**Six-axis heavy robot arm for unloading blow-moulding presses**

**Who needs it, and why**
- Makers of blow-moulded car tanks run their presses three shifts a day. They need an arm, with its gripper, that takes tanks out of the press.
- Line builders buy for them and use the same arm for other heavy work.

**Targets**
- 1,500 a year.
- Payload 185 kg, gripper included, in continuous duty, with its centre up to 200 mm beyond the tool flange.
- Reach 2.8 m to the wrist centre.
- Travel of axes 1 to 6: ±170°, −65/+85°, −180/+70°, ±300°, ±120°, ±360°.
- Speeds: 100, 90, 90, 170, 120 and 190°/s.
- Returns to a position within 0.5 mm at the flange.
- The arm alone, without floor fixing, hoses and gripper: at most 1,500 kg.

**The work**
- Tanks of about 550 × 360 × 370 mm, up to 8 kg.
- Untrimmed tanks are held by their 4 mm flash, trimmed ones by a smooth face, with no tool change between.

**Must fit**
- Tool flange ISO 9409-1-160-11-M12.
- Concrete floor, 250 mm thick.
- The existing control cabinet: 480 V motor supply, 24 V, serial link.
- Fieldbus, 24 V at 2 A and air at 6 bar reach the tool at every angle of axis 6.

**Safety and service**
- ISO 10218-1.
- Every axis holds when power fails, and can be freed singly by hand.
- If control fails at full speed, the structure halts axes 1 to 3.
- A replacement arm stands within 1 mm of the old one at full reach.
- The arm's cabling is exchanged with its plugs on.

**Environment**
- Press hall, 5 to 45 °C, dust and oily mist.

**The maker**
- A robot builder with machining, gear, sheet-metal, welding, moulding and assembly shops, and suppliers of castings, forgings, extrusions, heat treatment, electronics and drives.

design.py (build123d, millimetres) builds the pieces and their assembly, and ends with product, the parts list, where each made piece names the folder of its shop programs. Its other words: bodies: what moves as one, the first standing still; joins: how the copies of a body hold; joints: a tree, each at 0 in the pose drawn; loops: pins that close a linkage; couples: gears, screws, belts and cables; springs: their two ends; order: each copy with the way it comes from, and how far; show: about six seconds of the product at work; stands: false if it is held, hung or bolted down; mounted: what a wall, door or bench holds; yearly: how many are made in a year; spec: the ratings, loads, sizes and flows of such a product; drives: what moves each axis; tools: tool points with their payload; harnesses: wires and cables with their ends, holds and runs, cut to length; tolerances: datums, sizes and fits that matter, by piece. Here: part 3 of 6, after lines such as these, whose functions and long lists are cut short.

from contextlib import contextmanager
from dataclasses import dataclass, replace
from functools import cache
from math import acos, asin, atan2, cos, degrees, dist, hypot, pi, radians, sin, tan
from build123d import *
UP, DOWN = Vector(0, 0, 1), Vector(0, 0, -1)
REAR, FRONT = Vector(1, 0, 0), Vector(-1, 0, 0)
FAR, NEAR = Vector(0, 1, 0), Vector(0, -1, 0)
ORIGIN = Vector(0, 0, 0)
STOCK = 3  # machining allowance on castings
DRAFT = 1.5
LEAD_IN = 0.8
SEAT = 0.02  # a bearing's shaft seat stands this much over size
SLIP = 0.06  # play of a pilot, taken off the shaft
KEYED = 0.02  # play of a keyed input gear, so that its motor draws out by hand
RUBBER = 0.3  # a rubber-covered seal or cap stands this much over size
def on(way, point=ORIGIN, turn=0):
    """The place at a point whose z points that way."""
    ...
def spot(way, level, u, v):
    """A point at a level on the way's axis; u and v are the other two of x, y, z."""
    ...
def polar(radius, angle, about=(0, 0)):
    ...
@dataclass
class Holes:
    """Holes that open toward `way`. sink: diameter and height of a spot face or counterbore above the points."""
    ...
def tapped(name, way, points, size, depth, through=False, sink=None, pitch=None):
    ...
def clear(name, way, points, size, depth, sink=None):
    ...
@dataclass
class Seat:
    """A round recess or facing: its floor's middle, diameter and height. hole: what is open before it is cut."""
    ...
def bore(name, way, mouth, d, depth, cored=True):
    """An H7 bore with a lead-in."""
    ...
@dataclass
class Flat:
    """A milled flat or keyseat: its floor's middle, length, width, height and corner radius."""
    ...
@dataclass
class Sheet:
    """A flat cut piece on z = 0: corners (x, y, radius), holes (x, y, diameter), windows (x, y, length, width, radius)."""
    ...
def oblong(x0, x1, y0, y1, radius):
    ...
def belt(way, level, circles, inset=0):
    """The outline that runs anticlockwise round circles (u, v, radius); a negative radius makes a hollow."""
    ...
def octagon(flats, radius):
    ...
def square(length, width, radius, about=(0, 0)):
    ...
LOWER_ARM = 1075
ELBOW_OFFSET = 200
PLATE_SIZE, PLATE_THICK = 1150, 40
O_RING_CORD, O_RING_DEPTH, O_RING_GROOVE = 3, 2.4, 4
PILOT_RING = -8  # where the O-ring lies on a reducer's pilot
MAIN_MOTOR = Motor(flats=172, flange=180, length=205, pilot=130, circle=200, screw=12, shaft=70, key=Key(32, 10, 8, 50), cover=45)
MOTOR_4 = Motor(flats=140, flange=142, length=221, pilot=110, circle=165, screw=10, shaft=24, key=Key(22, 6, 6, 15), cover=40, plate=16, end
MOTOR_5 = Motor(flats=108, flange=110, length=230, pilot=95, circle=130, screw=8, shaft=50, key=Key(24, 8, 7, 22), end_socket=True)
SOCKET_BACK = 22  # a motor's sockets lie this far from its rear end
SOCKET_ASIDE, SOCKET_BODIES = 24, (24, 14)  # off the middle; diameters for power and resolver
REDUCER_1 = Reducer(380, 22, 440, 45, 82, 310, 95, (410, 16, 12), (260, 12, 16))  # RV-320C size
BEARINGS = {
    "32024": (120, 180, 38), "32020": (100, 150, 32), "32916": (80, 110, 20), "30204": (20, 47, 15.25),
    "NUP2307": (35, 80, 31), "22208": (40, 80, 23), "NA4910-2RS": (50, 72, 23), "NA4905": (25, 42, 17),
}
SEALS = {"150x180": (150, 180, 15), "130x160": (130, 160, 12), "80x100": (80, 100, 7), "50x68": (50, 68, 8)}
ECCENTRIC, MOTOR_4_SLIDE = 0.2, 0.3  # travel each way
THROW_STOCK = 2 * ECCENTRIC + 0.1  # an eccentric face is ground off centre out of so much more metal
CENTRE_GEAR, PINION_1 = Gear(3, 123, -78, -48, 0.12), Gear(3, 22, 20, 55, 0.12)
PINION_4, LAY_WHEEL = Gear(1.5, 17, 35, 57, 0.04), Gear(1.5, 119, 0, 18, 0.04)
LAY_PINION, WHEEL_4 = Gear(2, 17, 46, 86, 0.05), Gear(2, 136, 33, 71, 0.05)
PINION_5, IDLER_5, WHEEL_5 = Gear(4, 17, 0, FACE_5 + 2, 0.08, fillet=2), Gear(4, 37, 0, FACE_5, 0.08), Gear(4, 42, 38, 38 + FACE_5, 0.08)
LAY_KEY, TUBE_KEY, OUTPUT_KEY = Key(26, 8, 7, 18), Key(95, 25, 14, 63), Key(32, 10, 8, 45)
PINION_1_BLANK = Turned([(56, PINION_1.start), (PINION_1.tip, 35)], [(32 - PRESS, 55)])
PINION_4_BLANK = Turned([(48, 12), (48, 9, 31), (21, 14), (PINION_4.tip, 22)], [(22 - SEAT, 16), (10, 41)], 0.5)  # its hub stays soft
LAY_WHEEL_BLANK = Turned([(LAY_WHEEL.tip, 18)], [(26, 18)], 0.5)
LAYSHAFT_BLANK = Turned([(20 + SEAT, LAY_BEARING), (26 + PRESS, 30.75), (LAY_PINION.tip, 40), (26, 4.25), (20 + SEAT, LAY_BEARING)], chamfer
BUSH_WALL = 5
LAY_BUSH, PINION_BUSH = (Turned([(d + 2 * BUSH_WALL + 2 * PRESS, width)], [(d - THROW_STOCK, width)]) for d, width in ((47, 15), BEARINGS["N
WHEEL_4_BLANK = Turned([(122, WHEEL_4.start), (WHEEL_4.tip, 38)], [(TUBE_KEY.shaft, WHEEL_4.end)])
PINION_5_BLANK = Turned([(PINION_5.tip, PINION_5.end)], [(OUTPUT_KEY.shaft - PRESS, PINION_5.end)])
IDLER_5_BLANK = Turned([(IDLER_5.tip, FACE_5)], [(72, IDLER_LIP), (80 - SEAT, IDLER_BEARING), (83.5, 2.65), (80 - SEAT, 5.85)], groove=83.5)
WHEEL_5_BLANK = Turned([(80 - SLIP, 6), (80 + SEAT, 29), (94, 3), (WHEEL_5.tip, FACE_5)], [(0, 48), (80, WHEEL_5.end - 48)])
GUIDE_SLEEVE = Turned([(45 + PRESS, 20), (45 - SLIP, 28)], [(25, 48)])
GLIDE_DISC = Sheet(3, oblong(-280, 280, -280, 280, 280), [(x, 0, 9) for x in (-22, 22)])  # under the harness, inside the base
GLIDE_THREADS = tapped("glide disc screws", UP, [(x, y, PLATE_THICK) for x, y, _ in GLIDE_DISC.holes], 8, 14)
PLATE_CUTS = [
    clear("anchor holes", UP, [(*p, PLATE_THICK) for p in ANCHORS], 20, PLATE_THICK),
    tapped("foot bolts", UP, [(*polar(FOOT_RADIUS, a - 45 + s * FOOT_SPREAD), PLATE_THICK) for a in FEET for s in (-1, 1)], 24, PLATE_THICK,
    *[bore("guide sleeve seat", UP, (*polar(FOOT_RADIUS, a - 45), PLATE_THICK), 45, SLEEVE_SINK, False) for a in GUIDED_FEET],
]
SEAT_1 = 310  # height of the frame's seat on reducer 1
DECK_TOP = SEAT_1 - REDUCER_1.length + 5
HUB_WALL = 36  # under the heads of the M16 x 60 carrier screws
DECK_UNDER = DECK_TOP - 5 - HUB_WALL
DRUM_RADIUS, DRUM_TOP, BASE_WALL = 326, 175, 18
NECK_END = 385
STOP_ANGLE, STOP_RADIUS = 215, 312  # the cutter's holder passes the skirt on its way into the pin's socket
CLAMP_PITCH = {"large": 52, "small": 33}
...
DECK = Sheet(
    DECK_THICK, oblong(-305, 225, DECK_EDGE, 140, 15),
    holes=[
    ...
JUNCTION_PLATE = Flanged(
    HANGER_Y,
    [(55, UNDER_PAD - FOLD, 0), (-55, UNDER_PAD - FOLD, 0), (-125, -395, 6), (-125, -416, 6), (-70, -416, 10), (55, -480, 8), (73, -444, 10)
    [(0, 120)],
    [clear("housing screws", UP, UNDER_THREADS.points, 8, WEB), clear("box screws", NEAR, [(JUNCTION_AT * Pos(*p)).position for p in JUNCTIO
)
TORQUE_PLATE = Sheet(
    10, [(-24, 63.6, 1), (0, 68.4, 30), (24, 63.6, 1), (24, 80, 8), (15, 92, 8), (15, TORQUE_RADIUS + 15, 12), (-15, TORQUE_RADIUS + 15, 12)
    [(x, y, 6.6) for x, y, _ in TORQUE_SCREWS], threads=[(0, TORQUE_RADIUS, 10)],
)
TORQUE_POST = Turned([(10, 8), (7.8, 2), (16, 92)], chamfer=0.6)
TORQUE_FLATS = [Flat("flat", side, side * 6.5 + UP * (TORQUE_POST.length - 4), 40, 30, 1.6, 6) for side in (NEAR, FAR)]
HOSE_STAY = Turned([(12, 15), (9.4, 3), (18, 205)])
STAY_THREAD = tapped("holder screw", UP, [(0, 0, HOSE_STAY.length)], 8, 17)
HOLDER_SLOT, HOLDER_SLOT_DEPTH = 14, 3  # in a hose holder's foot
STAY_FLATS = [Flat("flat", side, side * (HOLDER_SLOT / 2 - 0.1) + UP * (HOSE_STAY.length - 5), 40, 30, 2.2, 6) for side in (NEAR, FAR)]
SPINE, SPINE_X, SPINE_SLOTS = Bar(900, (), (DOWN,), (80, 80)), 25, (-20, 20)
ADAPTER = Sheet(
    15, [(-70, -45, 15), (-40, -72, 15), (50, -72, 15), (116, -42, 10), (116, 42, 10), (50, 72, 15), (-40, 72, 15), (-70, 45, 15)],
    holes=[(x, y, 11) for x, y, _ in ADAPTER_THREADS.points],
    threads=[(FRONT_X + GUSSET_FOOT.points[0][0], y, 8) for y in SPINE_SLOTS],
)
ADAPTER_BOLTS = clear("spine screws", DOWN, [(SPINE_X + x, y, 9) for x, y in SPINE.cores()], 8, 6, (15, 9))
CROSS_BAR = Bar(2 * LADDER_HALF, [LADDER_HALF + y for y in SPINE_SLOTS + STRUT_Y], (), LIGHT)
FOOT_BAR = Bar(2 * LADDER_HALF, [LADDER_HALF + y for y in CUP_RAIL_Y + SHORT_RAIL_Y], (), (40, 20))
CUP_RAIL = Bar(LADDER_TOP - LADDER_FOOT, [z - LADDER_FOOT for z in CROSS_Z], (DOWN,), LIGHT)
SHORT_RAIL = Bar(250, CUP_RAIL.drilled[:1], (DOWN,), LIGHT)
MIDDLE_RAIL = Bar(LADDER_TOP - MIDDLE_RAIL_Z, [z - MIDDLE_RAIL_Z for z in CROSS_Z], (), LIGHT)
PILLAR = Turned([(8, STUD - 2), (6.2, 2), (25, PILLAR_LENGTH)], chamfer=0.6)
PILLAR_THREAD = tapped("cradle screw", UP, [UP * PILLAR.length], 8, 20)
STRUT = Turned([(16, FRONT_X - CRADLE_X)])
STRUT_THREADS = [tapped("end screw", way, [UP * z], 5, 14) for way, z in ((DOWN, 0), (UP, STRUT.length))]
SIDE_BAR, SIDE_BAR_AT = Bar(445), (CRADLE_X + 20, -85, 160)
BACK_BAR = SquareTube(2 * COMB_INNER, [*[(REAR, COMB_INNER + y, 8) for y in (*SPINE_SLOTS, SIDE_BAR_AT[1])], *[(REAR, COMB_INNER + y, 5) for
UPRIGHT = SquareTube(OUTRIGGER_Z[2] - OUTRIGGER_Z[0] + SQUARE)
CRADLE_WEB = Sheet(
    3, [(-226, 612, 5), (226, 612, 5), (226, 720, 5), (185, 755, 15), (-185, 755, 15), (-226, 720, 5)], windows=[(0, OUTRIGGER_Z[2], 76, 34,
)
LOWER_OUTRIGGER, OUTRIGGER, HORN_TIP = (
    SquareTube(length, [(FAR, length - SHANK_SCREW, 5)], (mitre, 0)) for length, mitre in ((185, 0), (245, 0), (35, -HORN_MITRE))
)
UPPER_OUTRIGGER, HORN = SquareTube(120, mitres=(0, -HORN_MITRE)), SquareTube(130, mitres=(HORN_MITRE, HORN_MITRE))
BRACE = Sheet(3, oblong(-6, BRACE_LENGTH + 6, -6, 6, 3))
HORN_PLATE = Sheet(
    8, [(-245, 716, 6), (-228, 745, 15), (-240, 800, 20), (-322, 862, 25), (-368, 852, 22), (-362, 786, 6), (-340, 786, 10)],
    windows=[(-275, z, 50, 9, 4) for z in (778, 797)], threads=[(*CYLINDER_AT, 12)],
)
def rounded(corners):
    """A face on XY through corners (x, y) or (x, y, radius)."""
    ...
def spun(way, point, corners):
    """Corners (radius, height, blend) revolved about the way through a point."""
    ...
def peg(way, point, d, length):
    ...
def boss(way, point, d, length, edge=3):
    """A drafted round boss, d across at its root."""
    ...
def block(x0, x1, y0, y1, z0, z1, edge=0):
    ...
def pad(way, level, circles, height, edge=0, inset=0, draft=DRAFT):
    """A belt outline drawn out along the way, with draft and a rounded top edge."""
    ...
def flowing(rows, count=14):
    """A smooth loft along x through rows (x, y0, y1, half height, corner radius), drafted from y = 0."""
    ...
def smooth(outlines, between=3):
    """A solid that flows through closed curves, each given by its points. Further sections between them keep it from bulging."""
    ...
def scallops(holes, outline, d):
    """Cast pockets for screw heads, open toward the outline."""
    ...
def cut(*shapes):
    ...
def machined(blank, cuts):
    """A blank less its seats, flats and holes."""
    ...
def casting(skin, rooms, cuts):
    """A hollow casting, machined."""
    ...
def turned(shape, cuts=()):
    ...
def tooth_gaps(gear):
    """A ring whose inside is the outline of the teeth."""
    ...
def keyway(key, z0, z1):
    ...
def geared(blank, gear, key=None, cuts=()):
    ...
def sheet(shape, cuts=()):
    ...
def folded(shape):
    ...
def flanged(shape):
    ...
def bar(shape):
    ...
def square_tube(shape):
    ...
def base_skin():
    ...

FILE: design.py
@cache
def base_rooms():
    inner = DRUM_RADIUS - BASE_WALL
    with BuildPart() as room:
        add(spun(UP, ORIGIN, [
            (0, -40), (inner - 22, -40), (inner - 22, 20, 4), (inner - 2, 34, 8), (inner - 5, 120, 10), (276, 142, 10), (254, 152, 10), (232, 192, 10),
            (160, 192, 6), (146, DECK_UNDER - STOCK), (72, DECK_UNDER - STOCK), (72, DECK_TOP + 40), (0, DECK_TOP + 40),
        ]))
        add(pad(REAR, 240, square(240, 146, 20, (0, 90)), NECK_END - 190, draft=0))
        add(pad(DOWN, 30, [(335, -26, 20), (335, 26, 20)], 70, draft=0))
        cut(pad(DOWN, 170, [(335, -26, 17), (335, 26, 17)], 170 - BASE_CLAMP.position.Z))
    return [room.part]


def make_base():
    return casting(base_skin(), base_rooms(), [*BASE_CUTS, *BASE_DRAIN, *GAUGE_HOLES["Base"]])


@cache
def frame_skin():
    with BuildPart() as skin:
        add(spun(UP, ORIGIN, [
            (0, SKIRT_BOTTOM), (SKIRT_RADIUS, SKIRT_BOTTOM, 4), (SKIRT_RADIUS - 3, SKIRT_TOP, 14), (HUB_RADIUS + 4, SKIRT_TOP, 10),
            (HUB_RADIUS, HUB_TOP, 12), (90, HUB_TOP), (88, SLEEVE_Z), (0, SLEEVE_Z),
        ]))
        # Cheek, with the bosses of motor 2 and reducer 2
        add(pad(NEAR, 0, CHEEK, -CHEEK_Y, 30))
        add(pad(FAR, 0, [(*SHOULDER, 238), (*CRANK_AT, 50)], CHEEK_FAR))
        add([boss(FAR, spot(FAR, 0, *centre), d, SEAT_2 + STOCK, 0) for centre, d in ((SHOULDER, 332), (CRANK_AT, 92))])
        for at, side in CRUSH_SITES:
            lug = [(CRUSH_RADIUS - 40, -CRUSH_FOOT - 6, 6), (*polar(CRUSH_RADIUS, -46), 20), (CRUSH_RADIUS + CRUSH_D / 2, -CRUSH_FOOT - 3, 3)]
            add(at * pad(FAR, 0, [(x, side * z, r) for x, z, r in lug[::side]], CRUSH_Y + CRUSH_D / 2 + 3, 2, draft=0))
        add(spun(NEAR, spot(NEAR, CHEEK_Y, *SHOULDER), [(0, -5), (170, -5), (156, 3, 8), (151, 20 + STOCK), (0, 20 + STOCK)]))
        add(pad(NEAR, CHEEK_Y + 25, HATCH, CHEEK_Y - HATCH_Y + 25 + STOCK, inset=-1))
        add([boss(NEAR, (x, CHEEK_Y + 25, z), 34, CHEEK_Y - BRACKET_Y + 25 + STOCK, 2) for x, _, z in BRACKET_THREADS.points])
        add(boss(NEAR, spot(NEAR, 0, *LIFTING_AT), 82, 6 - CHEEK_Y, 10))
        # Bosses of motor 1, the stop pin and the cable clamp
        add(spun(UP, (*MOTOR_1_AT, 0), [(0, 325), (110, 325, 40), (120, MOTOR_1_Z + STOCK), (0, MOTOR_1_Z + STOCK)]))
        add(spun(UP, (*STOP_AT, 0), [(0, STOP_FACE - STOCK), (STOP_BOSS / 2, STOP_FACE - STOCK, 3), (STOP_BOSS / 2 + 2, STOP_BOSS_TOP, 22), (0, STOP_BOSS_TOP)]))
        add(pad(UP, STOP_FACE + 2, [(*STOP_AT, STOP_BOSS / 2 - 2), *[(*polar(260, STOP_ANGLE + a), 5) for a in (12, -12)]], 44, draft=0))
        clamp = FRAME_CLAMP.position
        add(pad(UP, HUB_TOP - 5, [(clamp.X - 26, clamp.Y, 18), (clamp.X + 26, clamp.Y, 18)], clamp.Z + 5 - HUB_TOP))
        # Yoke of the balancer
        add(pad(FAR, BALANCER_Y - EAR_INNER - 10, [(150, 352, 14), (204, 350, 14), (252, 428, 14), (215, 404, 14)], 2 * EAR_INNER + 20, draft=0))
        for side in (NEAR, FAR):
            inner = BALANCER_Y + side.Y * EAR_INNER
            add(pad(side, inner, EAR, EAR_OUTER - EAR_INNER - 2, 14))
            add(boss(side, spot(side, inner, *TRUNNION), 118, EAR_OUTER - EAR_INNER + STOCK, 2))
    return skin.part


@cache
def frame_rooms():
    with BuildPart() as gear_room:
        add(spun(UP, ORIGIN, [
            (0, 190), (254, 190), (252, SEAT_1 + 8, 8), (232, SEAT_1 + 8), (226, SEAT_1 - STOCK), (187, SEAT_1 - STOCK), (187, SEAT_1 + 25), (194, SEAT_1 + 25),
            (194, 396, 5), (62, 396), (62, SLEEVE_Z - 7), (68, SLEEVE_Z + 1), (68, 460), (0, 460),
        ]))
        add(spun(UP, (*MOTOR_1_AT, 0), [(0, 346), (80, 346, 12), (84, 400, 6), (62, 400), (62, 470), (0, 470)]))
    shoulder = spot(FAR, 0, *SHOULDER)
    oil_room = spun(FAR, shoulder, [(0, -230), (62, -230), (62, -153), (141, -153, 2), (139, -25), (139, 60), (0, 60)])
    with BuildPart() as board_room:
        add(pad(NEAR, -23, CHEEK, -CHEEK_Y - 23 - CHEEK_WALL, 14, CHEEK_WALL))
        cut(peg(UP, ORIGIN, 2 * HUB_RADIUS + 10, HUB_TOP + 4), peg(UP, STOP_AT, STOP_BOSS - 2, STOP_BOSS_TOP - 7), peg(NEAR, shoulder, 330, 200))
        cut(peg(NEAR, spot(NEAR, -120, *LIFTING_AT), 46, 60))
        add(pad(NEAR, -120, HATCH_WINDOW, 100, draft=0))
        add(peg(FAR, spot(FAR, -40, *CRANK_AT), 54, 100))
        add(peg(REAR, Vector(GROMMET_AT) + FRONT * 45, GROMMET_HOLE, 90))
    ear_holes = peg(FAR, spot(FAR, BALANCER_Y - 250, *TRUNNION), 50, 500)
    return [gear_room.part, oil_room, board_room.part, ear_holes]


def make_frame():
    return casting(frame_skin(), frame_rooms(), [*FRAME_CUTS, *FRAME_LEVEL, *CRUSH_THREADS, *GAUGE_HOLES["Frame"]])


def arm_body(inset=0):
    """The bowed box of the lower arm, or the room inside it."""
    return [
        pad(NEAR, ARM_PARTING, ARM, ARM_PARTING - ARM_INNER - inset, 24 - inset, inset),
        pad(FAR, ARM_PARTING, ARM, ARM_OUTER - ARM_PARTING - inset, 55 - inset, inset),
    ]


@cache
def lower_arm_skin():
    with BuildPart() as skin:
        add(arm_body())
        for (z, y), d in zip(HUBS, (326, 282)):
            add(boss(NEAR, (0, ARM_PARTING, z), d, ARM_PARTING - y + 5 + STOCK, 2))
            add(boss(FAR, (0, ARM_PARTING, z), 288, CAP_Y + STOCK - ARM_PARTING, 2))
        add(pad(NEAR, ARM_PARTING, [(0, 0, 110), (*CRANK_PIN, 54)], ARM_PARTING - CRANK_FACES[0] - 12, 10))
        add(boss(NEAR, spot(NEAR, ARM_PARTING, *CRANK_PIN), 86, ARM_PARTING - CRANK_FACES[0] + STOCK, 2))
        # The ridge, whose flat heads are webbed to the hub, and the lug meet the stops of axes 2 and 3
        with BuildSketch(Plane.XZ.offset(-ARM_PARTING)):
            SlotArc(Edge.make_circle(RIDGE_RADIUS, start_angle=RIDGE_ENDS[0] + 2, end_angle=RIDGE_ENDS[1] - 2), 32)
        extrude(amount=ARM_PARTING - RIDGE_Y - 4, taper=DRAFT)
        thick = 2 * RIDGE_HEAD + 8  # at the root
        head = pad(NEAR, ARM_PARTING, square(74, thick, 9, (CRUSH_RADIUS + 3, 0)), ARM_PARTING - RIDGE_Y, 2)
        web = pad(NEAR, ARM_PARTING, square(40, thick - 6, 6, (160, 0)), ARM_PARTING - HUBS[0][1])
        add([Rot(0, -end, 0) * part for end in RIDGE_ENDS for part in (head, web)])
        add(boss(NEAR, (0, ARM_INNER + 2, LOWER_ARM - ELBOW_STOP), ELBOW_LUG, 52))
        add(boss(NEAR, (0, ARM_INNER + 2, LOWER_ARM - ELBOW_STOP + 20), 100, 10))
        add([boss(NEAR, (x, ARM_INNER + 2, z), 32, 7, 2) for x, z in ARM_BOSSES])
    return skin.part

@cache
def lower_arm_rooms():
    with BuildPart() as room:
        add(arm_body(ARM_WALL))
        add(spun(FAR, (0, HUBS[0][1] + 20, 0), [(0, 0), (148, 0, 10), (150, 70), (0, 70)]))
        for z, y in HUBS:
            cut(spun(FAR, (0, y, z), [(0, 0), (122, 0), (115, HUB_WALL + STOCK), (84, HUB_WALL + STOCK), (76, 14), (0, 14)]))
            add(peg(FAR, (0, y - 45, z), 136, 110))
            add(peg(FAR, (0, 280, z), CAP_OPENING, 100))
        add(pad(NEAR, ARM_PARTING, [(ARM_PORT[0], ARM_PORT[1] + s * 9, 32) for s in (-1, 1)], 65, draft=0))
        cut(pad(NEAR, ARM_OUTER, [(holes.points[0][0], ARM_PORT[1], 18) for holes in (ARM_EARTH, ARM_TIE)], ARM_OUTER - ARM_PAD_Y))
    return [room.part, peg(FAR, spot(FAR, 100, *CRANK_PIN), 44, 135)]


def make_lower_arm():
    return casting(lower_arm_skin(), lower_arm_rooms(), [*ARM_CUTS, WEAR_PAD_THREADS, *GAUGE_HOLES["Lower arm"]])


@cache
def balancer_skin():
    joint, r = BALANCER_JOINT, BALANCER_RADIUS
    with BuildPart() as skin:
        add(spun(UP, ORIGIN, [
            (0, joint - STOCK), (BALANCER_RIM, joint - STOCK), (BALANCER_RIM, joint + 26, 5), (r, joint + 36, 12), (r, 270, 200),
            (145, BALANCER_NOSE + STOCK, 16), (0, BALANCER_NOSE + STOCK),
        ]))
        add([boss(side, side * 110, 118, BALANCER_BOSS + STOCK - 110, 2) for side in (NEAR, FAR)])
    return skin.part


@cache
def balancer_rooms():
    r = BALANCER_RADIUS - BALANCER_WALL
    floor = BALANCER_FLOOR + FLOOR_STEP
    # The wall centres the outer spring, a step the middle one and the guide ring's hub the inner one
    seats = [(133, BALANCER_FLOOR, 1.5), (106, BALANCER_FLOOR), (105, floor), (65, floor), (62, GUIDE_RING_Z, 6), (39, GUIDE_RING_Z)]
    with BuildPart() as room:
        add(spun(UP, ORIGIN, [(0, -220), (r, -220), (r, 268, 188), *seats, (39, 410), (0, 410)]))
        cut(*[boss(-side, side * 150, 104, 16, 2) for side in (NEAR, FAR)])
    return [room.part]


def make_balancer_housing():
    return casting(balancer_skin(), balancer_rooms(), [*BALANCER_CUTS, *NOSE_GREASE, NOSE_CROSS_WAY])


def balancer_cover_skin():
    top, floor, hub = BALANCER_JOINT + STOCK, BALANCER_REAR + 16, GUIDE_TUBE_Z + GUIDE_PILOT + STOCK
    return spun(UP, ORIGIN, [
        (0, BALANCER_REAR), (BALANCER_RIM - 1, BALANCER_REAR, 8), (BALANCER_RIM + 1, top), (139, top), (136, floor, 8), (51, floor, 3), (48, hub), (0, hub),
    ])


def make_balancer_cover():
    return machined(balancer_cover_skin(), BALANCER_COVER_CUTS)


@cache
def housing_skin():
    r = BARREL_RADIUS
    with BuildPart() as skin:
        add(spun(REAR, ORIGIN, [
            (0, NOSE_X - STOCK), (112, NOSE_X - STOCK), (112, -108, 10), (r, -92, 20), (r, 200, 120), (118, CASE_FRONT + 6), (0, CASE_FRONT + 6),
        ]))
        add(spun(FAR, spot(FAR, 0, *ELBOW), [
            (0, MOTOR_3_Y - STOCK), (122, MOTOR_3_Y - STOCK), (126, -100, 20), (171, -45, 40), (174, 0), (172, SEAT_3 + STOCK, 2), (0, SEAT_3 + STOCK),
        ]))
        add(pad(FRONT, CASE_JOINT + STOCK, GEAR_CASE, CASE_JOINT + STOCK - CASE_FRONT, 12))
        add(pad(FRONT, CASE_FLOOR, square(148, 148, 16, MOTOR_4_AT), CASE_FLOOR - MOTOR_4_X + STOCK))
        for side in (NEAR, FAR):
            add([pad(side, 0, square(44, 70, 8, (x, DECK_RIB_TOP - 30)), 88, 4) for x in DECK_RIBS])
            add(pad(side, 0, square(90, 40, 6, (0, UNDER_PAD + 20 - STOCK)), 22, 3))
        for a, p in zip(DAMPER_ANGLES, HOUSING_DAMPERS.points):
            add(pad(FAR, 0, [(p.X, p.Z, 37), *[(*polar(160, a + turn, ELBOW), 8) for turn in (18, -18)]], p.Y + STOCK))
        add([boss(NEAR, (x, -60, z), 26, -y - 60 + STOCK, 2) for x, y, z in SIDE_THREADS.points])
        add(peg(REAR, (140, -20, -ELBOW_OFFSET), 44, 39))
        add(boss(LIFTING_WAY, LIFTING_ROOT, 50, LIFTING_BOSS, 6))
    return skin.part


@cache
def housing_rooms():
    elbow = spot(FAR, 0, *ELBOW)
    with BuildPart() as barrel:
        add(spun(REAR, ORIGIN, [(0, -240), (82, -240), (82, -112), (94, -95, 10), (94, 232, 10), (67, 248), (67, 310), (0, 310)]))
        cut(spun(FAR, elbow, [(0, -130), (120, -130), (158, -40), (160, 20), (180, 35), (180, 120), (0, 120)]))
        cut(peg(FAR, HOUSING_DAMPERS.points[0] + NEAR * 50, 58, 50))
        add(peg(REAR, (-150, 0, 0), 116, 400))
        with BuildPart(mode=Mode.PRIVATE) as case:
            add(pad(FRONT, CASE_JOINT + 60, GEAR_CASE, CASE_JOINT + 60 - CASE_FLOOR, 5, CASE_WALL, 0))
            cut(peg(REAR, (CASE_FLOOR, 0, 0), 184, REAR_BEARING_X + 32 + STOCK - CASE_FLOOR))
            cut(peg(REAR, (CASE_FLOOR, *LAY_AT), 82, LAY_X + LAY_BUSH.length + STOCK - CASE_FLOOR))
        add(case.part)
        add(peg(REAR, (220, *MOTOR_4_AT), MOTOR_4.pilot - 2 * STOCK, 80))
    with BuildPart() as drum:
        add(spun(FAR, elbow, [(0, -175), (62, -175), (62, -93), (106, -93, 10), (146, -40, 20), (146, 15), (139, 28), (139, 120), (0, 120)]))
        cut(peg(REAR, (-150, 0, 0), 134, 300))
    return [barrel.part, drum.part, peg(NEAR, HOUSING_DAMPERS.points[1] + FAR * 40, 24, 190)]


def make_arm_housing():
    return casting(housing_skin(), housing_rooms(), [*HOUSING_CUTS, LIFTING_THREAD, *GAUGE_HOLES["Arm housing"]])


@cache
def gear_cover_skin():
    joint = CASE_JOINT - STOCK
    with BuildPart() as skin:
        add(pad(REAR, joint, GEAR_CASE, CASE_REAR - joint, 16))
        cut(pad(REAR, joint, GEAR_CASE, CASE_REAR - joint - 10, 6, CASE_WALL, 15))
        heads = GEAR_COVER_BOLTS.points + [point + REAR * GEAR_COVER_BOLTS.depth for point in CASE_DOWELS.points]
        cut(*scallops(replace(GEAR_COVER_BOLTS, points=heads), belt(REAR, joint, GEAR_CASE), 14))
        add(boss(FRONT, (CASE_REAR - 5, *LAY_AT), 82, CASE_REAR - 5 - joint, 0))
        add([boss(REAR, (CASE_REAR - 5, 0, 0), 142, 8 + STOCK, 2), boss(FRONT, (CASE_REAR - 5, 0, 0), 142, 11, 2)])
        cut(boss(REAR, (joint, 0, 0), 95, 60, 0))
    return skin.part


def make_gear_cover():
    return machined(gear_cover_skin(), GEAR_COVER_CUTS)


def forearm_length(length):
    """The front flange and the eight-sided tube behind it, as cast; the parting runs along the middle of two flats."""
    r, ridge = ARM_FLANGE / 2 + STOCK, ARM_FLATS / 2 + 0.8
    side = [(*polar(ARM_FLATS / 2 / cos(pi / 8), 22.5 + 45 * k), 30) for k in range(4)]
    section = rounded([(ridge, 0), *side, (-ridge, 0), *[(-x, -y, blend) for x, y, blend in side]])
    flange = [(0, -SPIGOT - STOCK), (86, -SPIGOT - STOCK), (88, -STOCK - 1), (r, -STOCK), (r, FLANGE_THICK + 2), (87, FLANGE_THICK + 4), (76, FLANGE_THICK + 14), (0, FLANGE_THICK + 14)]
    return [spun(UP, ORIGIN, flange), Pos(0, 0, 10) * Solid.extrude(section, UP * (length - 10))]


def flange_turning():
    """What the lathe takes off a front flange: spigot, face, rim and the screws' face."""
    r, pilot, back = ARM_FLANGE / 2, (ARM_PILOT - SLIP) / 2, FLANGE_THICK
    return spun(UP, ORIGIN, [
        (0, -20), (0, -SPIGOT), (pilot - LEAD_IN, -SPIGOT), (pilot, LEAD_IN - SPIGOT), (pilot, 0), (r - LEAD_IN, 0), (r, LEAD_IN), (r, back),
        (ARM_COLLAR / 2, back), (ARM_COLLAR / 2, back + COLLAR_LENGTH), (120, back + COLLAR_LENGTH), (120, -20),
    ])


@cache
def tube_skin():
    shank, z = [], TUBE_NECK
    for d, length in ((150, 23), (120, 38), (108, 415), (95, 94), (80, 18)):
        shank += [(d / 2 + STOCK, z + STOCK + 1), (d / 2 + STOCK, z + length + STOCK)]
        z += length
    with BuildPart() as skin:
        add(forearm_length(TUBE_NECK - 10))
        add(spun(UP, ORIGIN, [(0, TUBE_NECK - 40), (76, TUBE_NECK - 40), (90, TUBE_NECK - 22, 8), (90, TUBE_NECK + STOCK), *shank, (0, z + STOCK)]))
    return skin.part


def tube_rooms():
    end = TUBE_NECK + TUBE_SHANK.length + 60
    return [spun(UP, ORIGIN, [
        (0, -70), (ARM_BORE / 2, -70), (ARM_BORE / 2, TUBE_NECK - 40, 20), (39, TUBE_NECK + 40, 20), (39, end - 220), (TUBE_BORE / 2, end - 190), (TUBE_BORE / 2, end), (0, end),
    ])]


def make_forearm_tube():
    line = [(d / 2, TUBE_NECK + z) for d, z in TUBE_SHANK.line()[2:]]
    end = line[-1][1]
    with BuildPart() as piece:
        add(tube_skin())
        cut(*tube_rooms())
        cut(flange_turning(), spun(UP, ORIGIN, [(100, TUBE_NECK), (75, TUBE_NECK), *line, (0, end), (0, end + 10), (100, end + 10)]))
    return machined(piece.part, [FLANGE_BOLTS, FLANGE_DOWEL, TUBE_KEYSEAT, *GAUGE_HOLES["Forearm tube"]])


@cache
def extender_skin():
    r = ARM_FLANGE / 2
    with BuildPart() as skin:
        add(forearm_length(EXTENDER - 20))
        add(spun(UP, ORIGIN, [(0, EXTENDER - 66), (76, EXTENDER - 66), (r, EXTENDER - 42, 14), (r, EXTENDER + STOCK - 1), (0, EXTENDER + STOCK + 2)]))
        x, _, z = WINDOW_AT.position
        add([pad(side, 0, square(44, WINDOW_PAD[1] + 2, 3, (x + STOCK - 21, z)), WINDOW_PAD[0] / 2) for side in (NEAR, FAR)])
    return skin.part


def extender_rooms():
    with BuildPart() as room:
        add(peg(UP, (0, 0, -70), ARM_BORE, EXTENDER + 140))
        add(WINDOW_AT * pad(UP, -40, square(*WINDOW, 16), 80, draft=0))
    return [room.part]


def make_extender():
    rear = [Seat("face", UP, (0, 0, EXTENDER), 230, 10), bore("pilot", UP, (0, 0, EXTENDER), ARM_PILOT, SPIGOT + 1)]
    return casting(extender_skin(), [*extender_rooms(), flange_turning()], [*rear, FLANGE_BOLTS, FLANGE_DOWEL, EXTENDER_THREADS, EXTENDER_DOWEL, *WINDOW_CUTS])


@cache
def wrist_skin():
    slope, r = tan(radians(DRAFT)), ARM_FLANGE / 2
    with BuildPart() as skin:
        add(flowing(WRIST_ROWS))
        add(spun(REAR, ORIGIN, [(0, 395), (96, 395), (r, 422, 20), (r, WRIST_LENGTH + STOCK), (0, WRIST_LENGTH + STOCK)]))
        add(pad(NEAR, 0, NEAR_CHEEK, STOCK - NEAR_FACE, inset=NEAR_FACE * slope + 2))
        add(pad(FAR, 60, FAR_CHEEK, FAR_FACE + STOCK - 60, inset=(60 - FAR_FACE) * slope))
    return skin.part


@cache
def wrist_rooms():
    with BuildPart() as fork:
        add(pad(UP, -140, square(THROAT + 190, 2 * FORK_HALF, 24, (THROAT / 2 - 95, 0)), 280, draft=0))
        add(peg(FAR, (0, -160, 0), 94, 320))
        add(pad(NEAR, FAR_FACE + 40, FAR_CHEEK, FAR_FACE + 40 - GEAR_FLOOR, 2, 16, 0))
        add(block(THROAT + 11, 314, -97, GEARBOX_Y - 18, -84, 84, 30))
        add(block(GEARBOX_X, MOTOR_5_X - 16, -90, GEARBOX_Y - 20, -70, 70, 28))
        add([peg(FAR, (GEARBOX_X, 0, 0), GEARBOX_BODY - 2 * STOCK, 130), peg(NEAR, (GEARBOX_X, GEARBOX_Y - 18.5, 0), GEARBOX_BODY + 6, 148)])
        add(spun(REAR, ORIGIN, [
            (0, 300), (60, 300), (76, MOTOR_5_X - 22), (77, MOTOR_5_X - 2), (88, MOTOR_5_X - 2, 4), (90, 400, 20), (80, 425), (80, 520), (0, 520),
        ]))
        add(pad(NEAR, -60, [(370, 0, 20), (400, 0, 20)], 100, draft=0))
    return [fork.part]


def make_wrist_fork():
    return casting(wrist_skin(), wrist_rooms(), WRIST_CUTS + GAUGE_HOLES["Wrist fork"])


def dome(contours):
    """The near cheek's outline, drawn in to each contour line."""
    _, x0, x1, width = COVER_DOME[0]
    rim = belt(NEAR, 0, NEAR_CHEEK, 2).positions([k / 60 for k in range(60)])
    return smooth([
        [(front + (p.X - x0) * (rear - front) / (x1 - x0), NEAR_FACE - height, p.Z * half / width) for p in rim] for height, front, rear, half in contours
    ])


@cache
def cable_cover_skin():
    return dome(COVER_DOME)


@cache
def cable_cover_rooms():
    hollow = dome([(height - COVER_WALL + 1, front + COVER_WALL, rear - COVER_WALL, half - COVER_WALL) for height, front, rear, half in COVER_DOME])
    with BuildPart() as room:
        add(hollow)
        cut(*[boss(FAR, (x, NEAR_FACE - COVER_HEIGHT, z), 32, COVER_HEIGHT + 20, 0) for x, z in COVER_SCREWS])
        extrude(room.faces().sort_by(Axis.Y)[-1], 30, FAR)
    return [room.part]


def make_wrist_cable_cover():
    return casting(cable_cover_skin(), cable_cover_rooms(), CABLE_COVER_CUTS)


def wrist_cover_skin():
    with BuildPart() as skin:
        add(pad(FAR, FAR_FACE - STOCK, FAR_CHEEK, 15 + STOCK, 6))
        add(pad(FAR, FAR_FACE, [(0, 0, 44), (GEARBOX_X, 0, 44)], 26, 6))  # carries the idler's pin and the pinion's outer bearing
    return skin.part


def make_wrist_gear_cover():
    return machined(wrist_cover_skin(), WRIST_COVER_CUTS)


@cache
def tilt_skin():
    with BuildPart() as skin:
        add(pad(DOWN, 72, TILT_BODY, 72 - TILT_TAIL + STOCK, inset=-2, draft=1))
        add(spun(UP, ORIGIN, [(0, 40), (62, 40), (TILT_RADIUS + 1, 66, 10), (TILT_RADIUS - 1, SEAT_6 + STOCK), (0, SEAT_6 + STOCK)]))
        add([boss(side, side * 40, 98, TILT_BOSS + STOCK - 40, 2) for side in (NEAR, FAR)])
    return skin.part


@cache
def tilt_rooms():
    with BuildPart() as room:
        add(pad(UP, -110, square(106, 106, 10), 110 + MOTOR_6_Z - STOCK, draft=0))
        add(pad(UP, -110, square(32, 20, 4, (0, -47)), 130, draft=0))  # channel for the motor's gland and leads
        add(spun(UP, ORIGIN, [(0, 50), (37, 50), (37, 88), (48, 88), (50, 94), (62, 94), (62, 170), (0, 170)]))
    return [room.part]


def make_tilt_housing():
    return casting(tilt_skin(), tilt_rooms(), sum(TILT_OIL, TILT_CUTS + GAUGE_HOLES["Tilt housing"]))


def tail_cover_skin():
    with BuildPart() as skin:
        add(pad(DOWN, TILT_TAIL + STOCK, TILT_BODY, 54 + STOCK, 18, draft=3))
        cut(pad(DOWN, TILT_TAIL + STOCK, TAIL_ROOM, 47 + STOCK, 8, draft=3))
        cut(*scallops(TAIL_BOLTS, belt(DOWN, TILT_TAIL, TILT_BODY), 11))
    return skin.part


def make_motor_6_cover():
    return machined(tail_cover_skin(), TAIL_CUTS)


def motor_cover_skin(motor, corner):
    outline = octagon(motor.flats, corner)
    with BuildPart() as skin:
        add(pad(UP, -STOCK, outline, motor.cover + STOCK, 7, draft=2))
        with BuildPart(mode=Mode.PRIVATE) as room:
            add(pad(UP, -STOCK, outline, motor.cover + STOCK - 5, 3, 5, 2))
            cut(*[boss(DOWN, point, 30, motor.cover + 10, 0) for point in motor.cover_points(motor.cover)])
        cut(room.part)
    return skin.part


COVER_CORNER = {"round": 78, "octagonal": 14}


def make_motor_1_cover():
    return machined(motor_cover_skin(MAIN_MOTOR, COVER_CORNER["round"]), MAIN_MOTOR.cover_cuts())


def make_main_motor_cover():
    return machined(motor_cover_skin(MAIN_MOTOR, COVER_CORNER["octagonal"]), MAIN_MOTOR.cover_cuts())


def make_motor_4_cover():
    return machined(motor_cover_skin(MOTOR_4, COVER_CORNER["octagonal"]), MOTOR_4.cover_cuts())


# ---------------------------------------------------------------- Cut, turned and hobbed pieces

FLOOR_PLATE = Sheet(PLATE_THICK, oblong(-PLATE_SIZE / 2, PLATE_SIZE / 2, -PLATE_SIZE / 2, PLATE_SIZE / 2, 6))
PINION_4_KEYWAY = Flat("keyway", DOWN, (MOTOR_4.key.roof - 4, 0, 16), 12, MOTOR_4.key.width, 16, 2)  # deeper by its corners' radius


def make_box_post():
    with BuildPart() as piece:
        Box(POST, POST, BOX_HEIGHT, align=(Align.CENTER, Align.CENTER, Align.MIN))
    return machined(piece.part, POST_CUTS)


def coil(name):
    # The room that the coil fills as fitted
    wire, outside, _ = SPRINGS[name]
    with BuildPart() as piece:
        with BuildSketch():
            Circle(outside / 2)
            Circle(outside / 2 - wire, mode=Mode.SUBTRACT)
        extrude(amount=SPRING_FITTED[name])
    return piece.part


def bare_board(board, *holes):
    _, length, width = board
    return sheet(Sheet(BOARD_THICK, oblong(-length / 2, length / 2, -width / 2, width / 2, 0), [(*p, 3.2) for p in [*board_holes(board), *holes]]))


def make_floor_plate():
    return sheet(FLOOR_PLATE, [*PLATE_CUTS, GLIDE_THREADS])


def make_guide_sleeve():
    return turned(GUIDE_SLEEVE)


def make_box_shell():
    return folded(BOX_SHELL)


def make_connector_plate():
    return sheet(CONNECTOR_PLATE)


def make_box_lid():
    return sheet(BOX_LID)


def make_cable_guard():
    return folded(CABLE_GUARD)


def make_stop_pin():
    return turned(STOP_PIN)


def make_cable_sleeve():
    return turned(SLEEVE, [SLEEVE_THREADS])


def make_sleeve_lid():
    return sheet(SLEEVE_LID)


def make_cable_carrier():
    return folded(CARRIER)


def make_cable_drum():
    return turned(CABLE_DRUM, [CABLE_DRUM_THREADS])


def make_glide_disc():
    return sheet(GLIDE_DISC)


def make_cable_bracket():
    return flanged(CABLE_BRACKET)


def make_bracket_arm():
    return folded(BRACKET_ARM)


def make_board_cover():
    return sheet(BOARD_COVER)


def make_measuring_board():
    return bare_board(MEASURING_BOARD, *[polar(JACK_SCREWS / 2, a, RESOLVER_PLUG) for a in (0, 180)])


def make_brake_board():
    return bare_board(BRAKE_BOARD)


def make_arm_cap():
    return sheet(ARM_CAP)


def make_trunnion_pin():
    return turned(TRUNNION_PIN, [TRUNNION_HOLES, *TRUNNION_GREASE, TRUNNION_CROSS_WAY])


def make_thrust_ring():
    return turned(THRUST_RING)


def make_crush_tube():
    return turned(CRUSH_TUBE, [CRUSH_HOLE])


def make_damper_post():
    return turned(DAMPER_POST, POST_FLATS)


def make_board_cover_gasket():
    return sheet(BOARD_GASKET)


def make_wrist_cover_gasket():
    return sheet(WRIST_GASKET)


def make_motor_6_gasket():
    return sheet(TAIL_GASKET)


def make_wear_pad():
    return sheet(WEAR_PAD)


def make_button_guard():
    return sheet(BUTTON_GUARD)


def make_window_cover():
    return sheet(WINDOW_COVER)


def make_window_gasket():
    return sheet(WINDOW_GASKET)


def make_preload_ring():
    return turned(PRELOAD_RING)


def make_idler_spacer():
    return turned(IDLER_SPACER)


def make_balancer_rod():
    return turned(ROD)


def make_piston():
    return turned(PISTON)


def make_rod_eye():
    return turned(EYE, EYE_CUTS)


def make_guide_tube():
    return turned(GUIDE_TUBE, [GUIDE_TUBE_THREADS])


def make_guide_bush():
    return turned(GUIDE_BUSH)


def make_guide_ring():
    return turned(GUIDE_RING)

def make_seal_carrier():
    return turned(SEAL_RING)


def make_crank_pin():
    return turned(CRANK_SHAFT, [CRANK_THREAD])


def make_crank_washer():
    return turned(CRANK_WASHER)


def make_outer_spring():
    return coil("Outer spring")


def make_middle_spring():
    return coil("Middle spring")


def make_inner_spring():
    return coil("Inner spring")


def make_pinion_1():
    return geared(PINION_1_BLANK, PINION_1, MAIN_MOTOR.key)


def make_pinion_4():
    return geared(PINION_4_BLANK, PINION_4, cuts=[PINION_4_KEYWAY])


def make_lay_wheel():
    return geared(LAY_WHEEL_BLANK, LAY_WHEEL, LAY_KEY)


def make_layshaft():
    return geared(LAYSHAFT_BLANK, LAY_PINION, cuts=[LAY_KEYSEAT])


def make_wheel_4():
    return geared(WHEEL_4_BLANK, WHEEL_4, TUBE_KEY)


def make_pinion_5():
    return geared(PINION_5_BLANK, PINION_5, OUTPUT_KEY)


def make_idler_5():
    return geared(IDLER_5_BLANK, IDLER_5)


def make_wheel_5():
    return geared(WHEEL_5_BLANK, WHEEL_5, cuts=[WHEEL_5_BOLTS, WHEEL_5_DOWELS])


def make_end_plate():
    return sheet(END_PLATE)


def mark(radius, level):
    """A dimple on the side to which an eccentric is thrown."""
    return Holes("mark", UP, [(radius, 0, level)], 2, 1.5, through=False)


def bush_mark(shape):
    return mark((shape.inside[0][0] + THROW_STOCK + BUSH_WALL) / 2, shape.length)


def eccentric_bush(shape):
    with BuildPart() as piece:
        add(turned(shape, [bush_mark(shape)]))
        cut(peg(UP, REAR * ECCENTRIC, shape.inside[0][0] + THROW_STOCK, shape.length))
    return piece.part


def make_layshaft_bush():
    return eccentric_bush(LAY_BUSH)


def make_pinion_bush():
    return eccentric_bush(PINION_BUSH)


IDLER_MARK = mark(12, IDLER_PIN.length)


def make_idler_pin():
    d, width = IDLER_PIN.outside[2]
    with BuildPart() as piece:
        add(turned(IDLER_PIN, [IDLER_MARK]))
        cut(Pos(ECCENTRIC, 0, 0) * tube(d - THROW_STOCK, d + 2, IDLER_JOURNAL, width))
    return piece.part


def make_motor_adapter():
    return turned(MOTOR_ADAPTER, [MOTOR_ADAPTER_BOLTS, MOTOR_5_THREADS])


def make_wrist_trunnion():
    return turned(WRIST_TRUNNION, [WRIST_TRUNNION_BOLTS, TRUNNION_TIE])


def make_tool_disc():
    return turned(TOOL_DISC, DISC_CUTS + GAUGE_HOLES["Tool disc"])


def make_deck():
    return sheet(DECK)


def make_deck_spacer():
    return turned(SPACER)


def make_cable_shield():
    return flanged(SHIELD)


def make_valve_bracket():
    return flanged(VALVE_BRACKET)


def make_junction_plate():
    return flanged(JUNCTION_PLATE)


def make_guide_rail():
    return bar(GUIDE_RAIL)


def make_rail_post():
    return bar(RAIL_POST)


def make_top_rail():
    return bar(TOP_RAIL)


def make_hose_stay():
    return turned(HOSE_STAY, [*STAY_FLATS, STAY_THREAD])


def make_adapter_plate():
    return sheet(ADAPTER, [ADAPTER_BOLTS])


def make_spine():
    return bar(SPINE)


def make_cross_bar():
    return bar(CROSS_BAR)


def make_cup_rail():
    return bar(CUP_RAIL)


def make_short_rail():
    return bar(SHORT_RAIL)


def make_middle_rail():
    return bar(MIDDLE_RAIL)


def make_foot_bar():
    return bar(FOOT_BAR)


def make_side_bar():
    return bar(SIDE_BAR)


def make_torque_plate():
    return sheet(TORQUE_PLATE)


def make_torque_post():
    return turned(TORQUE_POST, TORQUE_FLATS)


def make_pillar():
    return turned(PILLAR, [PILLAR_THREAD])


def make_strut():
    return turned(STRUT, STRUT_THREADS)


def make_back_bar():
    return square_tube(BACK_BAR)


def make_upright():
    return square_tube(UPRIGHT)


def make_lower_outrigger():
    return square_tube(LOWER_OUTRIGGER)


def make_outrigger():
    return square_tube(OUTRIGGER)


def make_upper_outrigger():
    return square_tube(UPPER_OUTRIGGER)


def make_horn():
    return square_tube(HORN)


def make_horn_tip():
    return square_tube(HORN_TIP)


def make_horn_plate():
    return sheet(HORN_PLATE)


def make_brace():
    return sheet(BRACE)


def make_cradle_web():
    return sheet(CRADLE_WEB)


# ---------------------------------------------------------------- Bought pieces, modelled simply

HEAD = {3: 5.5, 4: 7, 5: 8.5, 6: 10, 8: 13, 10: 16, 12: 18, 16: 24}


def hexagon(flats, z, height):
    return Pos(0, 0, z) * Solid.extrude(rounded([polar(flats / 2 / cos(pi / 6), 60 * k) for k in range(6)]), UP * height)


def tube(inside, outside, z, height):
    return spun(UP, ORIGIN, oblong(inside / 2, outside / 2, z, z + height, 0))


def shaped(solids, voids=()):
    with BuildPart() as piece:
        add(list(solids))
        if voids:
            cut(*voids)
    return piece.part


def key_on(key, z):
    """A round-ended key with its middle at z."""
    return Flat("key", REAR, (key.floor, 0, z), key.width - 0.02, key.length - 0.1, key.height, key.width / 2).voids()[0]


def make_cap_screw(d, length):
    r = HEAD[d] / 2
    outline = [(0, -length), (d / 2 - 0.6, -length), (d / 2, 0.6 - length), (d / 2, 0), (r, 0), (r, 0.9 * d), (r - 0.1 * d, d), (0, d)]
    return shaped([spun(UP, ORIGIN, outline)], [hexagon(0.8 * d, 0.45 * d, d)])


def make_foot_bolt():
    return shaped([peg(DOWN, ORIGIN, 24, 80), hexagon(36, 0, 15)])


def make_nut(d, flats, height):
    return shaped([hexagon(flats, 0, height)], [peg(UP, ORIGIN, d, height)])


def make_oil_plug():
    return shaped([peg(DOWN, ORIGIN, 20, 14), peg(UP, ORIGIN, 25, 4)], [hexagon(10, -3, 8)])


def make_taper_plug(d, length):
    return shaped([peg(DOWN, ORIGIN, d, length)], [hexagon(d / 2, -length / 2, length / 2)])


def make_end_cap(d):
    return shaped([peg(DOWN, ORIGIN, d + RUBBER, 8)], [peg(DOWN, (0, 0, -2), d - 5, 6)])


def make_bearing_ring(name, inner):
    # Rollers and cage are part of the inner ring
    d, outside, width = BEARINGS[name]
    track = d + 0.55 * (outside - d)
    return tube(d, track, 0, width) if inner else tube(track + 0.1, outside, 0, width)


def make_lip_seal(name):
    r, outside, width = SEALS[name][0] / 2, (SEALS[name][1] + RUBBER) / 2, SEALS[name][2]
    return spun(UP, ORIGIN, [
        (outside, 0), (outside, width), (r + 1, width), (r - 0.2, 1.5), (r + 0.5, 0.5), (r + 2.5, 0.5), (r + 2.5, width - 2), (outside - 2, width - 2), (outside - 2, 0),
    ])


def make_wiper():
    r, outside, width = WIPER[0] / 2, (WIPER[1] + RUBBER) / 2, WIPER[2]
    return spun(UP, ORIGIN, [(r + 1, 0), (outside, 0), (outside, width), (outside - 2, width), (outside - 2, 3), (r + 3, 3), (r + 1.5, width), (r - 0.2, width)])


def make_grease_nipple():
    head = [(0, -5.5), (4, -5.5), (4, 3), (2.4, 5), (2.4, 6), (3.25, 7.5, 1.5), (2.2, 9.5), (0, 9.5)]
    return shaped([spun(UP, ORIGIN, head), hexagon(9, 0, 3)], [peg(UP, (0, 0, -6), 2, 16)])


def make_blanking_plug():
    r = (BLANK_HOLE + RUBBER) / 2
    return spun(UP, ORIGIN, [(0, -6), (r - 1, -6), (r, -4), (r, 0), (r + 3, 0), (r + 3, 2, 1.5), (0, 2)])


def make_stop_pad():
    return spun(UP, ORIGIN, [(0, -8), (CRUSH_BORE / 2 + RUBBER, -8), (CRUSH_BORE / 2 + RUBBER, 0), (CRUSH_D / 2, 0), (CRUSH_D / 2, CRUSH_PAD, 6), (0, CRUSH_PAD)])


def make_o_ring(inside, cord=O_RING_CORD):
    return Solid.make_torus((inside + cord) / 2, cord / 2)


def pilot_groove(pilot, depth=O_RING_DEPTH, width=O_RING_GROOVE):
    return tube(pilot - 2 * depth, pilot, PILOT_RING - width / 2, width)


def make_circlip():
    return shaped([tube(70, IDLER_5_BLANK.groove, 0, 2.5)], [block(0, 45, -7, 7, 0, 2.5)])


def make_grommet():
    """Its flange lies on z = 0, its barb behind the wall; the neck grips the bundle."""
    r, neck, end = GROMMET_HOLE / 2 + 1, GROMMET_BORE / 2, GROMMET_LENGTH
    return spun(UP, ORIGIN, [
        (r - 7, -3), (r + 5, -3), (r + 5, 0), (r, 0), (r, 19), (r + 2, 19), (neck + 6, end), (neck, end), (neck, end - 9), (r - 7, 18),
    ])


def motor_rooms(motor):
    """From and to of the rotor, the brake and the resolver."""
    return [(round(-a * motor.length), round(-b * motor.length)) for a, b in ((0.62, 0.14), (0.84, 0.68), (0.96, 0.88))]


def make_motor(motor):
    flats, (rotor, brake, resolver) = motor.flats, motor_rooms(motor)
    shield = 2 * SOCKET_BACK
    with BuildPart() as piece:
        add(pad(DOWN, 0, square(motor.flange, motor.flange, 0.13 * motor.flange), motor.plate, draft=0))
        add(pad(DOWN, -motor.plate, octagon(flats - 4, 14), motor.length - motor.plate - shield, draft=0))
        add(pad(UP, -motor.length, octagon(flats, 14), shield, draft=0))
        add(peg(UP, ORIGIN, motor.pilot - SLIP, 7))
        add([mouth * peg(DOWN, ORIGIN, d, 13 + motor.cover * motor.end_socket) for mouth, d in zip(motor.sockets(), SOCKET_BODIES)])
        if motor is MAIN_MOTOR:  # cooling grooves
            cut(*[Rot(0, 0, 90 * k) * block(flats / 2 - 5, flats, y - 4, y + 4, shield + 8 - motor.length, -26) for k in range(4) for y in (-18, 0, 18)])
        cut(tube(0, motor.key.shaft + 0.1, resolver[0], motor.length + 10), *motor.bolts().voids())
        cut(tube(0, 0.52 * flats, rotor[0] - 0.1, rotor[1] - rotor[0] + 0.2), tube(0, 0.7 * flats, brake[0], brake[1] - brake[0]))
        cut(tube(0, 52, resolver[0], resolver[1] - resolver[0]), *(motor.cover_threads().voids() if motor.cover else []))
    return piece.part


def make_rotor(motor):
    rotor, _, resolver = motor_rooms(motor)
    shaft = tube(0, motor.key.shaft, resolver[0] + 1, motor.shaft - resolver[0] - 1)
    key = key_on(motor.key, motor.shaft - 1 - motor.key.length / 2)
    return shaped([shaft, tube(0, 0.5 * motor.flats, rotor[0], rotor[1] - rotor[0]), key], motor.shaft_thread().voids())


def make_brake(motor):
    start, end = motor_rooms(motor)[1]
    return tube(motor.key.shaft + 1, 0.7 * motor.flats, start, end - start)


def make_resolver(motor):
    start, end = motor_rooms(motor)[2]
    return tube(motor.key.shaft + 1, 52, start, end - start)


def carrier_outline(unit, play=0):
    """The carrier with its two main bearings, as radius and height."""
    r, back = unit.carrier / 2 + play, 8 - unit.pilot_length
    return [(r, -unit.pilot_length), (r, back + play), (r - 8, back + play), (r - 8, unit.case_length - 12 - play), (r, unit.case_length - 12 - play), (r, unit.length)]


def make_reducer_case(unit):
    body = [tube(0, unit.pilot - SLIP, -unit.pilot_length, unit.pilot_length + unit.case_length), tube(0, unit.flange, 0, unit.flange_length)]
    room = spun(UP, ORIGIN, [(0, -unit.pilot_length), *carrier_outline(unit, 0.05), (0, unit.length)])
    return shaped(body, [room, pilot_groove(unit.pilot), *unit.bolts().voids()])


def make_reducer_carrier(unit, hollow, depth):
    body = spun(UP, ORIGIN, [(0, -unit.pilot_length), *carrier_outline(unit, -SLIP / 2), (0, unit.length)])
    collar = tube(0, hollow + 8.1, 3.9 - unit.pilot_length, 8.2)
    return shaped([body], [tube(0, hollow + 0.1, -unit.pilot_length, depth), collar, *unit.threads().voids()])


def make_centre_gear():
    hub = [tube(136, 156, CENTRE_GEAR.end, 80), tube(140, 164, 4 - REDUCER_1.pilot_length, 8)]
    rim = tube(136, CENTRE_GEAR.tip, CENTRE_GEAR.start, CENTRE_GEAR.end - CENTRE_GEAR.start)
    return shaped([rim, *hub], [tooth_gaps(CENTRE_GEAR), tube(170, 330, CENTRE_GEAR.start, 18)])


def make_input_gear(unit, motor, flange, d, sleeve):
    """flange: where the motor's face lies along the reducer's axis."""
    tip = flange + motor.shaft + 1
    start = tip - motor.key.length - 5
    body = [tube(0, d, start, -2 - start), tube(0, sleeve, start, tip + 2 - start), tube(0, d + 8, 4 - unit.pilot_length, 8)]
    return shaped(body, [tube(0, motor.key.shaft + KEYED, start, tip - start), keyway(motor.key, start, tip)])


def gearbox_shafts(play):
    """Output and input of the wrist's right-angle gearbox; z = 0 is its seat."""
    r, shoulder, (journal, _, width) = OUTPUT_KEY.shaft / 2, FAR_FACE - GEARBOX_Y, BEARINGS["NA4905"]
    output = spun(UP, ORIGIN, [
        (0, -150 - play), (9 + play, -150 - play), (9 + play, -66 - play), (46 + play, -66 - play), (46 + play, play - 6), (20 + play, play - 6),
        (20 + play, PINION_5_Z), (r, PINION_5_Z), (r, shoulder), ((journal + SEAT) / 2, shoulder), ((journal + SEAT) / 2, shoulder + width), (0, shoulder + width),
    ])
    bevel = [(0, 10 - play), (24 + play, 10 - play), (24 + play, 22 + play), (19 + play, 22 + play), (19 + play, 62), (0, 62)]
    return output, spun(REAR, (0, 0, -GEARBOX_Y), bevel)


def make_gearbox_case():
    body = [tube(0, GEARBOX_BODY - SLIP, -160, 160), tube(0, GEARBOX_FLANGE, 0, GEARBOX_BOLTS.depth)]
    face = Vector(INPUT_FACE, 0, -GEARBOX_Y)
    seat = [peg(REAR, face, 100, 20), peg(FRONT, face, INPUT_PILOT, INPUT_SPIGOT + 1), *INPUT_THREADS.voids()]
    return shaped(body, [*gearbox_shafts(0.05), *seat, pilot_groove(GEARBOX_BODY, *GEARBOX_GROOVE), *GEARBOX_BOLTS.voids()])


def make_gearbox_output():
    return shaped([gearbox_shafts(0)[0], key_on(OUTPUT_KEY, PINION_5_Z + PINION_5.end / 2)])


def make_gearbox_input():
    at, reach = on(FRONT, (MOTOR_5_FACE, 0, -GEARBOX_Y), -90), MOTOR_5.shaft + 1
    return shaped([gearbox_shafts(0)[1]], [at * tube(0, MOTOR_5.key.shaft + KEYED, 0, reach), at * keyway(MOTOR_5.key, 0, reach)])


def make_lock_nut():
    return shaped([tube(90, 108, 0, 3), tube(90, 120, 3, 16)], [Rot(0, 0, 90 * k) * block(56, 61, -5, 5, 0, 19) for k in range(4)])


def clamp_holes(size):
    return clear("clamp", UP, clamp_points(Pos(0, 0, CLAMP_HEIGHT[size] - 6), size), 6, CLAMP_HEIGHT[size] - 6, (11, 6))


def make_cable_clamp(size):
    half, height = CLAMP_PITCH[size] / 2 + 10, CLAMP_HEIGHT[size]
    return shaped([block(-half, half, -15, 15, 0, height)], [peg(FAR, (0, -15, height / 2), CLAMP_BORE[size], 30), *clamp_holes(size).voids()])


NUT_PLATE_THREADS = tapped("nuts", UP, clamp_points(Pos(0, 0, NUT_PLATE), "large"), 6, NUT_PLATE, True)


def make_nut_plate():
    return shaped([block(-36, 36, -15, 15, 0, NUT_PLATE)], NUT_PLATE_THREADS.voids())


TIE_HEIGHT, TIE_SLOT = 10, 11
TIE_HOLE = clear("tie mount", UP, [(0, 0, 4)], 5, 4, (9.5, TIE_HEIGHT))


def make_tie_mount():
    """The bundle runs along x."""
    return shaped([block(-8, 18, -8, 8, 0, TIE_HEIGHT)], [block(TIE_SLOT - 3, TIE_SLOT + 3, -8, 8, 4, 7), *TIE_HOLE.voids()])


GLAND_HOLES = clear("gland", UP, [(s * GLAND_PITCH / 2, 0, 5) for s in (-1, 1)], 5, 5)


def make_gland(size):
    flange = pad(UP, 0, [(0, 0, 25), (-30, 0, 8), (0, 0, 25), (30, 0, 8)], 5, draft=0)
    return shaped([flange, boss(UP, ORIGIN, 46, 18, 4)], [peg(UP, ORIGIN, GLAND_BORE[size], 18), *GLAND_HOLES.voids()])


def socket_holes(name):
    return clear("socket", UP, [(*p, 4) for p in SOCKET_SCREWS[name]], 4, 4)


def make_bulkhead_socket(name):
    x = SOCKET_WINDOWS[name] / 2
    return shaped([block(-x - 14, x + 14, -22, 22, 0, 4), block(-x - 4, x + 4, -21.5, 21.5, 4, 26), block(1 - x, x - 1, -16.5, 16.5, -12, 0)], socket_holes(name).voids())


def make_signal_socket():
    return shaped([block(-18, 18, -18, 18, 0, 4), tube(0, 23, -12, 36)], socket_holes("signal").voids())


def make_keypad():
    """Six rubber caps that reach through the cover to the brake switches."""
    caps = [tube(0, 10, -6.6, 13.6).moved(Pos(x, 0, 0)) for x, _ in BUTTONS]
    mat = Pos(0, 0, BOARD_COVER.thickness) * sheet(Sheet(KEYPAD_MAT, BUTTON_GUARD.corners, BUTTON_GUARD.holes[:2]))
    length, width, radius = BOARD_COVER.windows[0][2:]
    return shaped([mat, pad(UP, 0, square(length, width, radius), 3, draft=0), pad(DOWN, 0, square(length + 2, width + 2, 4), 1.5, draft=30), *caps])


BATTERY_HOLES = clear("battery", UP, [(0, y, 3) for y in BATTERY_LUGS], 4, 3)


def make_battery():
    return shaped([block(-17, 17, -25, 25, 1, 36, 3), block(-17, 17, -37, 37, 0, 3)], BATTERY_HOLES.voids())


def make_hose_holder(tilt=0):
    """The hose runs along x, tilted by that angle."""
    middle = Pos(0, 0, HOLDER_HEIGHT) * Rot(0, -tilt, 0)
    with BuildPart() as piece:
        add(middle * spun(REAR, ORIGIN, [(0, -18), (34, -18, 5), (34, 18, 5), (0, 18)]))
        add([block(-16, 16, -20, 20, 0, 32), middle * block(-12, 12, -45, 45, -8, 8, 3)])
        add([middle * Pos(0, y, 8) * screw_head(5) for y in (-39, 39)])
        cut(middle * peg(REAR, (-45, 0, 0), HOSE + 1, 90), peg(UP, ORIGIN, 9, 10), peg(UP, (0, 0, 10), 15, 90))
        cut(block(-16, 16, -HOLDER_SLOT / 2, HOLDER_SLOT / 2, 0, HOLDER_SLOT_DEPTH))
    return piece.part


def make_ball_clamp():
    """Its axis runs along x: a cone, a ribbed barrel in two halves, and a domed cap."""
    r, height = BALL_CLAMP_RADIUS, BALL_CLAMP_HEIGHT
    outline = [(0, -98), (12, -98, 4), (r - 8, -62), (r - 4, -62, 2), (r - 4, 48, 2), (r - 9, 48), (r - 26, 72, 14), (0, 72)]
    with BuildPart() as piece:
        add(spun(REAR, UP * height, outline))
        add([spun(REAR, UP * height, oblong(20, r, x - 6, x + 6, 2)) for x in (-50, -22, 6, 34)])
        add(block(-45, 45, -30, 30, 0, 24))
        for side in (-1, 1):
            add(Pos(-8, side * (r + 2), height) * block(-40, 40, -11, 11, -10, 10, 3))
            add([screw_head(6).moved(Pos(x, side * (r + 6), height + 10)) for x in (-36, 20)])
        add(Pos(36, 0, height + r) * block(-9, 9, -14, 14, -8, 8, 3))
        cut(*BALL_CLAMP_THREADS.voids())
    return piece.part


def screw_head(d):
    """The head of a screw that belongs to a bought unit."""
    return shaped([peg(UP, DOWN, HEAD[d], d + 1)], [hexagon(0.8 * d, 0.45 * d, d)])


def nipple(flats, length):
    """A gland, socket or fitting: a hexagon and a round nose."""
    return shaped([hexagon(flats, -1, 0.4 * length + 1), boss(UP, ORIGIN, 0.85 * flats, length, 0.1 * flats)])


def make_box_gland():
    return shaped([peg(DOWN, ORIGIN, 20, 9), peg(UP, ORIGIN, 26, DECK_THICK + 2), Pos(0, 0, DECK_THICK + 2) * nipple(30, 18)], [peg(UP, UP * (DECK_THICK + 18), 12, 2)])


def lug_holes(points, size):
    return clear("lugs", UP, [(*p, 4) for p in points], size, 4)


def lidded_box(size):
    """A die-cast box with a seam, a sunk panel in its lid, and a screw in a pocket at each corner."""
    length, width, height = size
    corners = [(x, y, height - 6) for x, y, _ in square(length, width, 7)]
    with BuildPart() as box:
        add(pad(DOWN, height - 14, square(length, width, 8), height - 14, 2))
        add(pad(UP, height - 14, square(length - 3, width - 3, 7), 2, draft=0))
        add(pad(UP, height - 12, square(length, width, 8), 12, 3))
        cut(pad(UP, height - 1, square(length - 34, width - 24, 5), 2), *[peg(UP, point, 17, 6) for point in corners])
        add([screw_head(4).moved(Pos(point)) for point in corners])
    return box.part
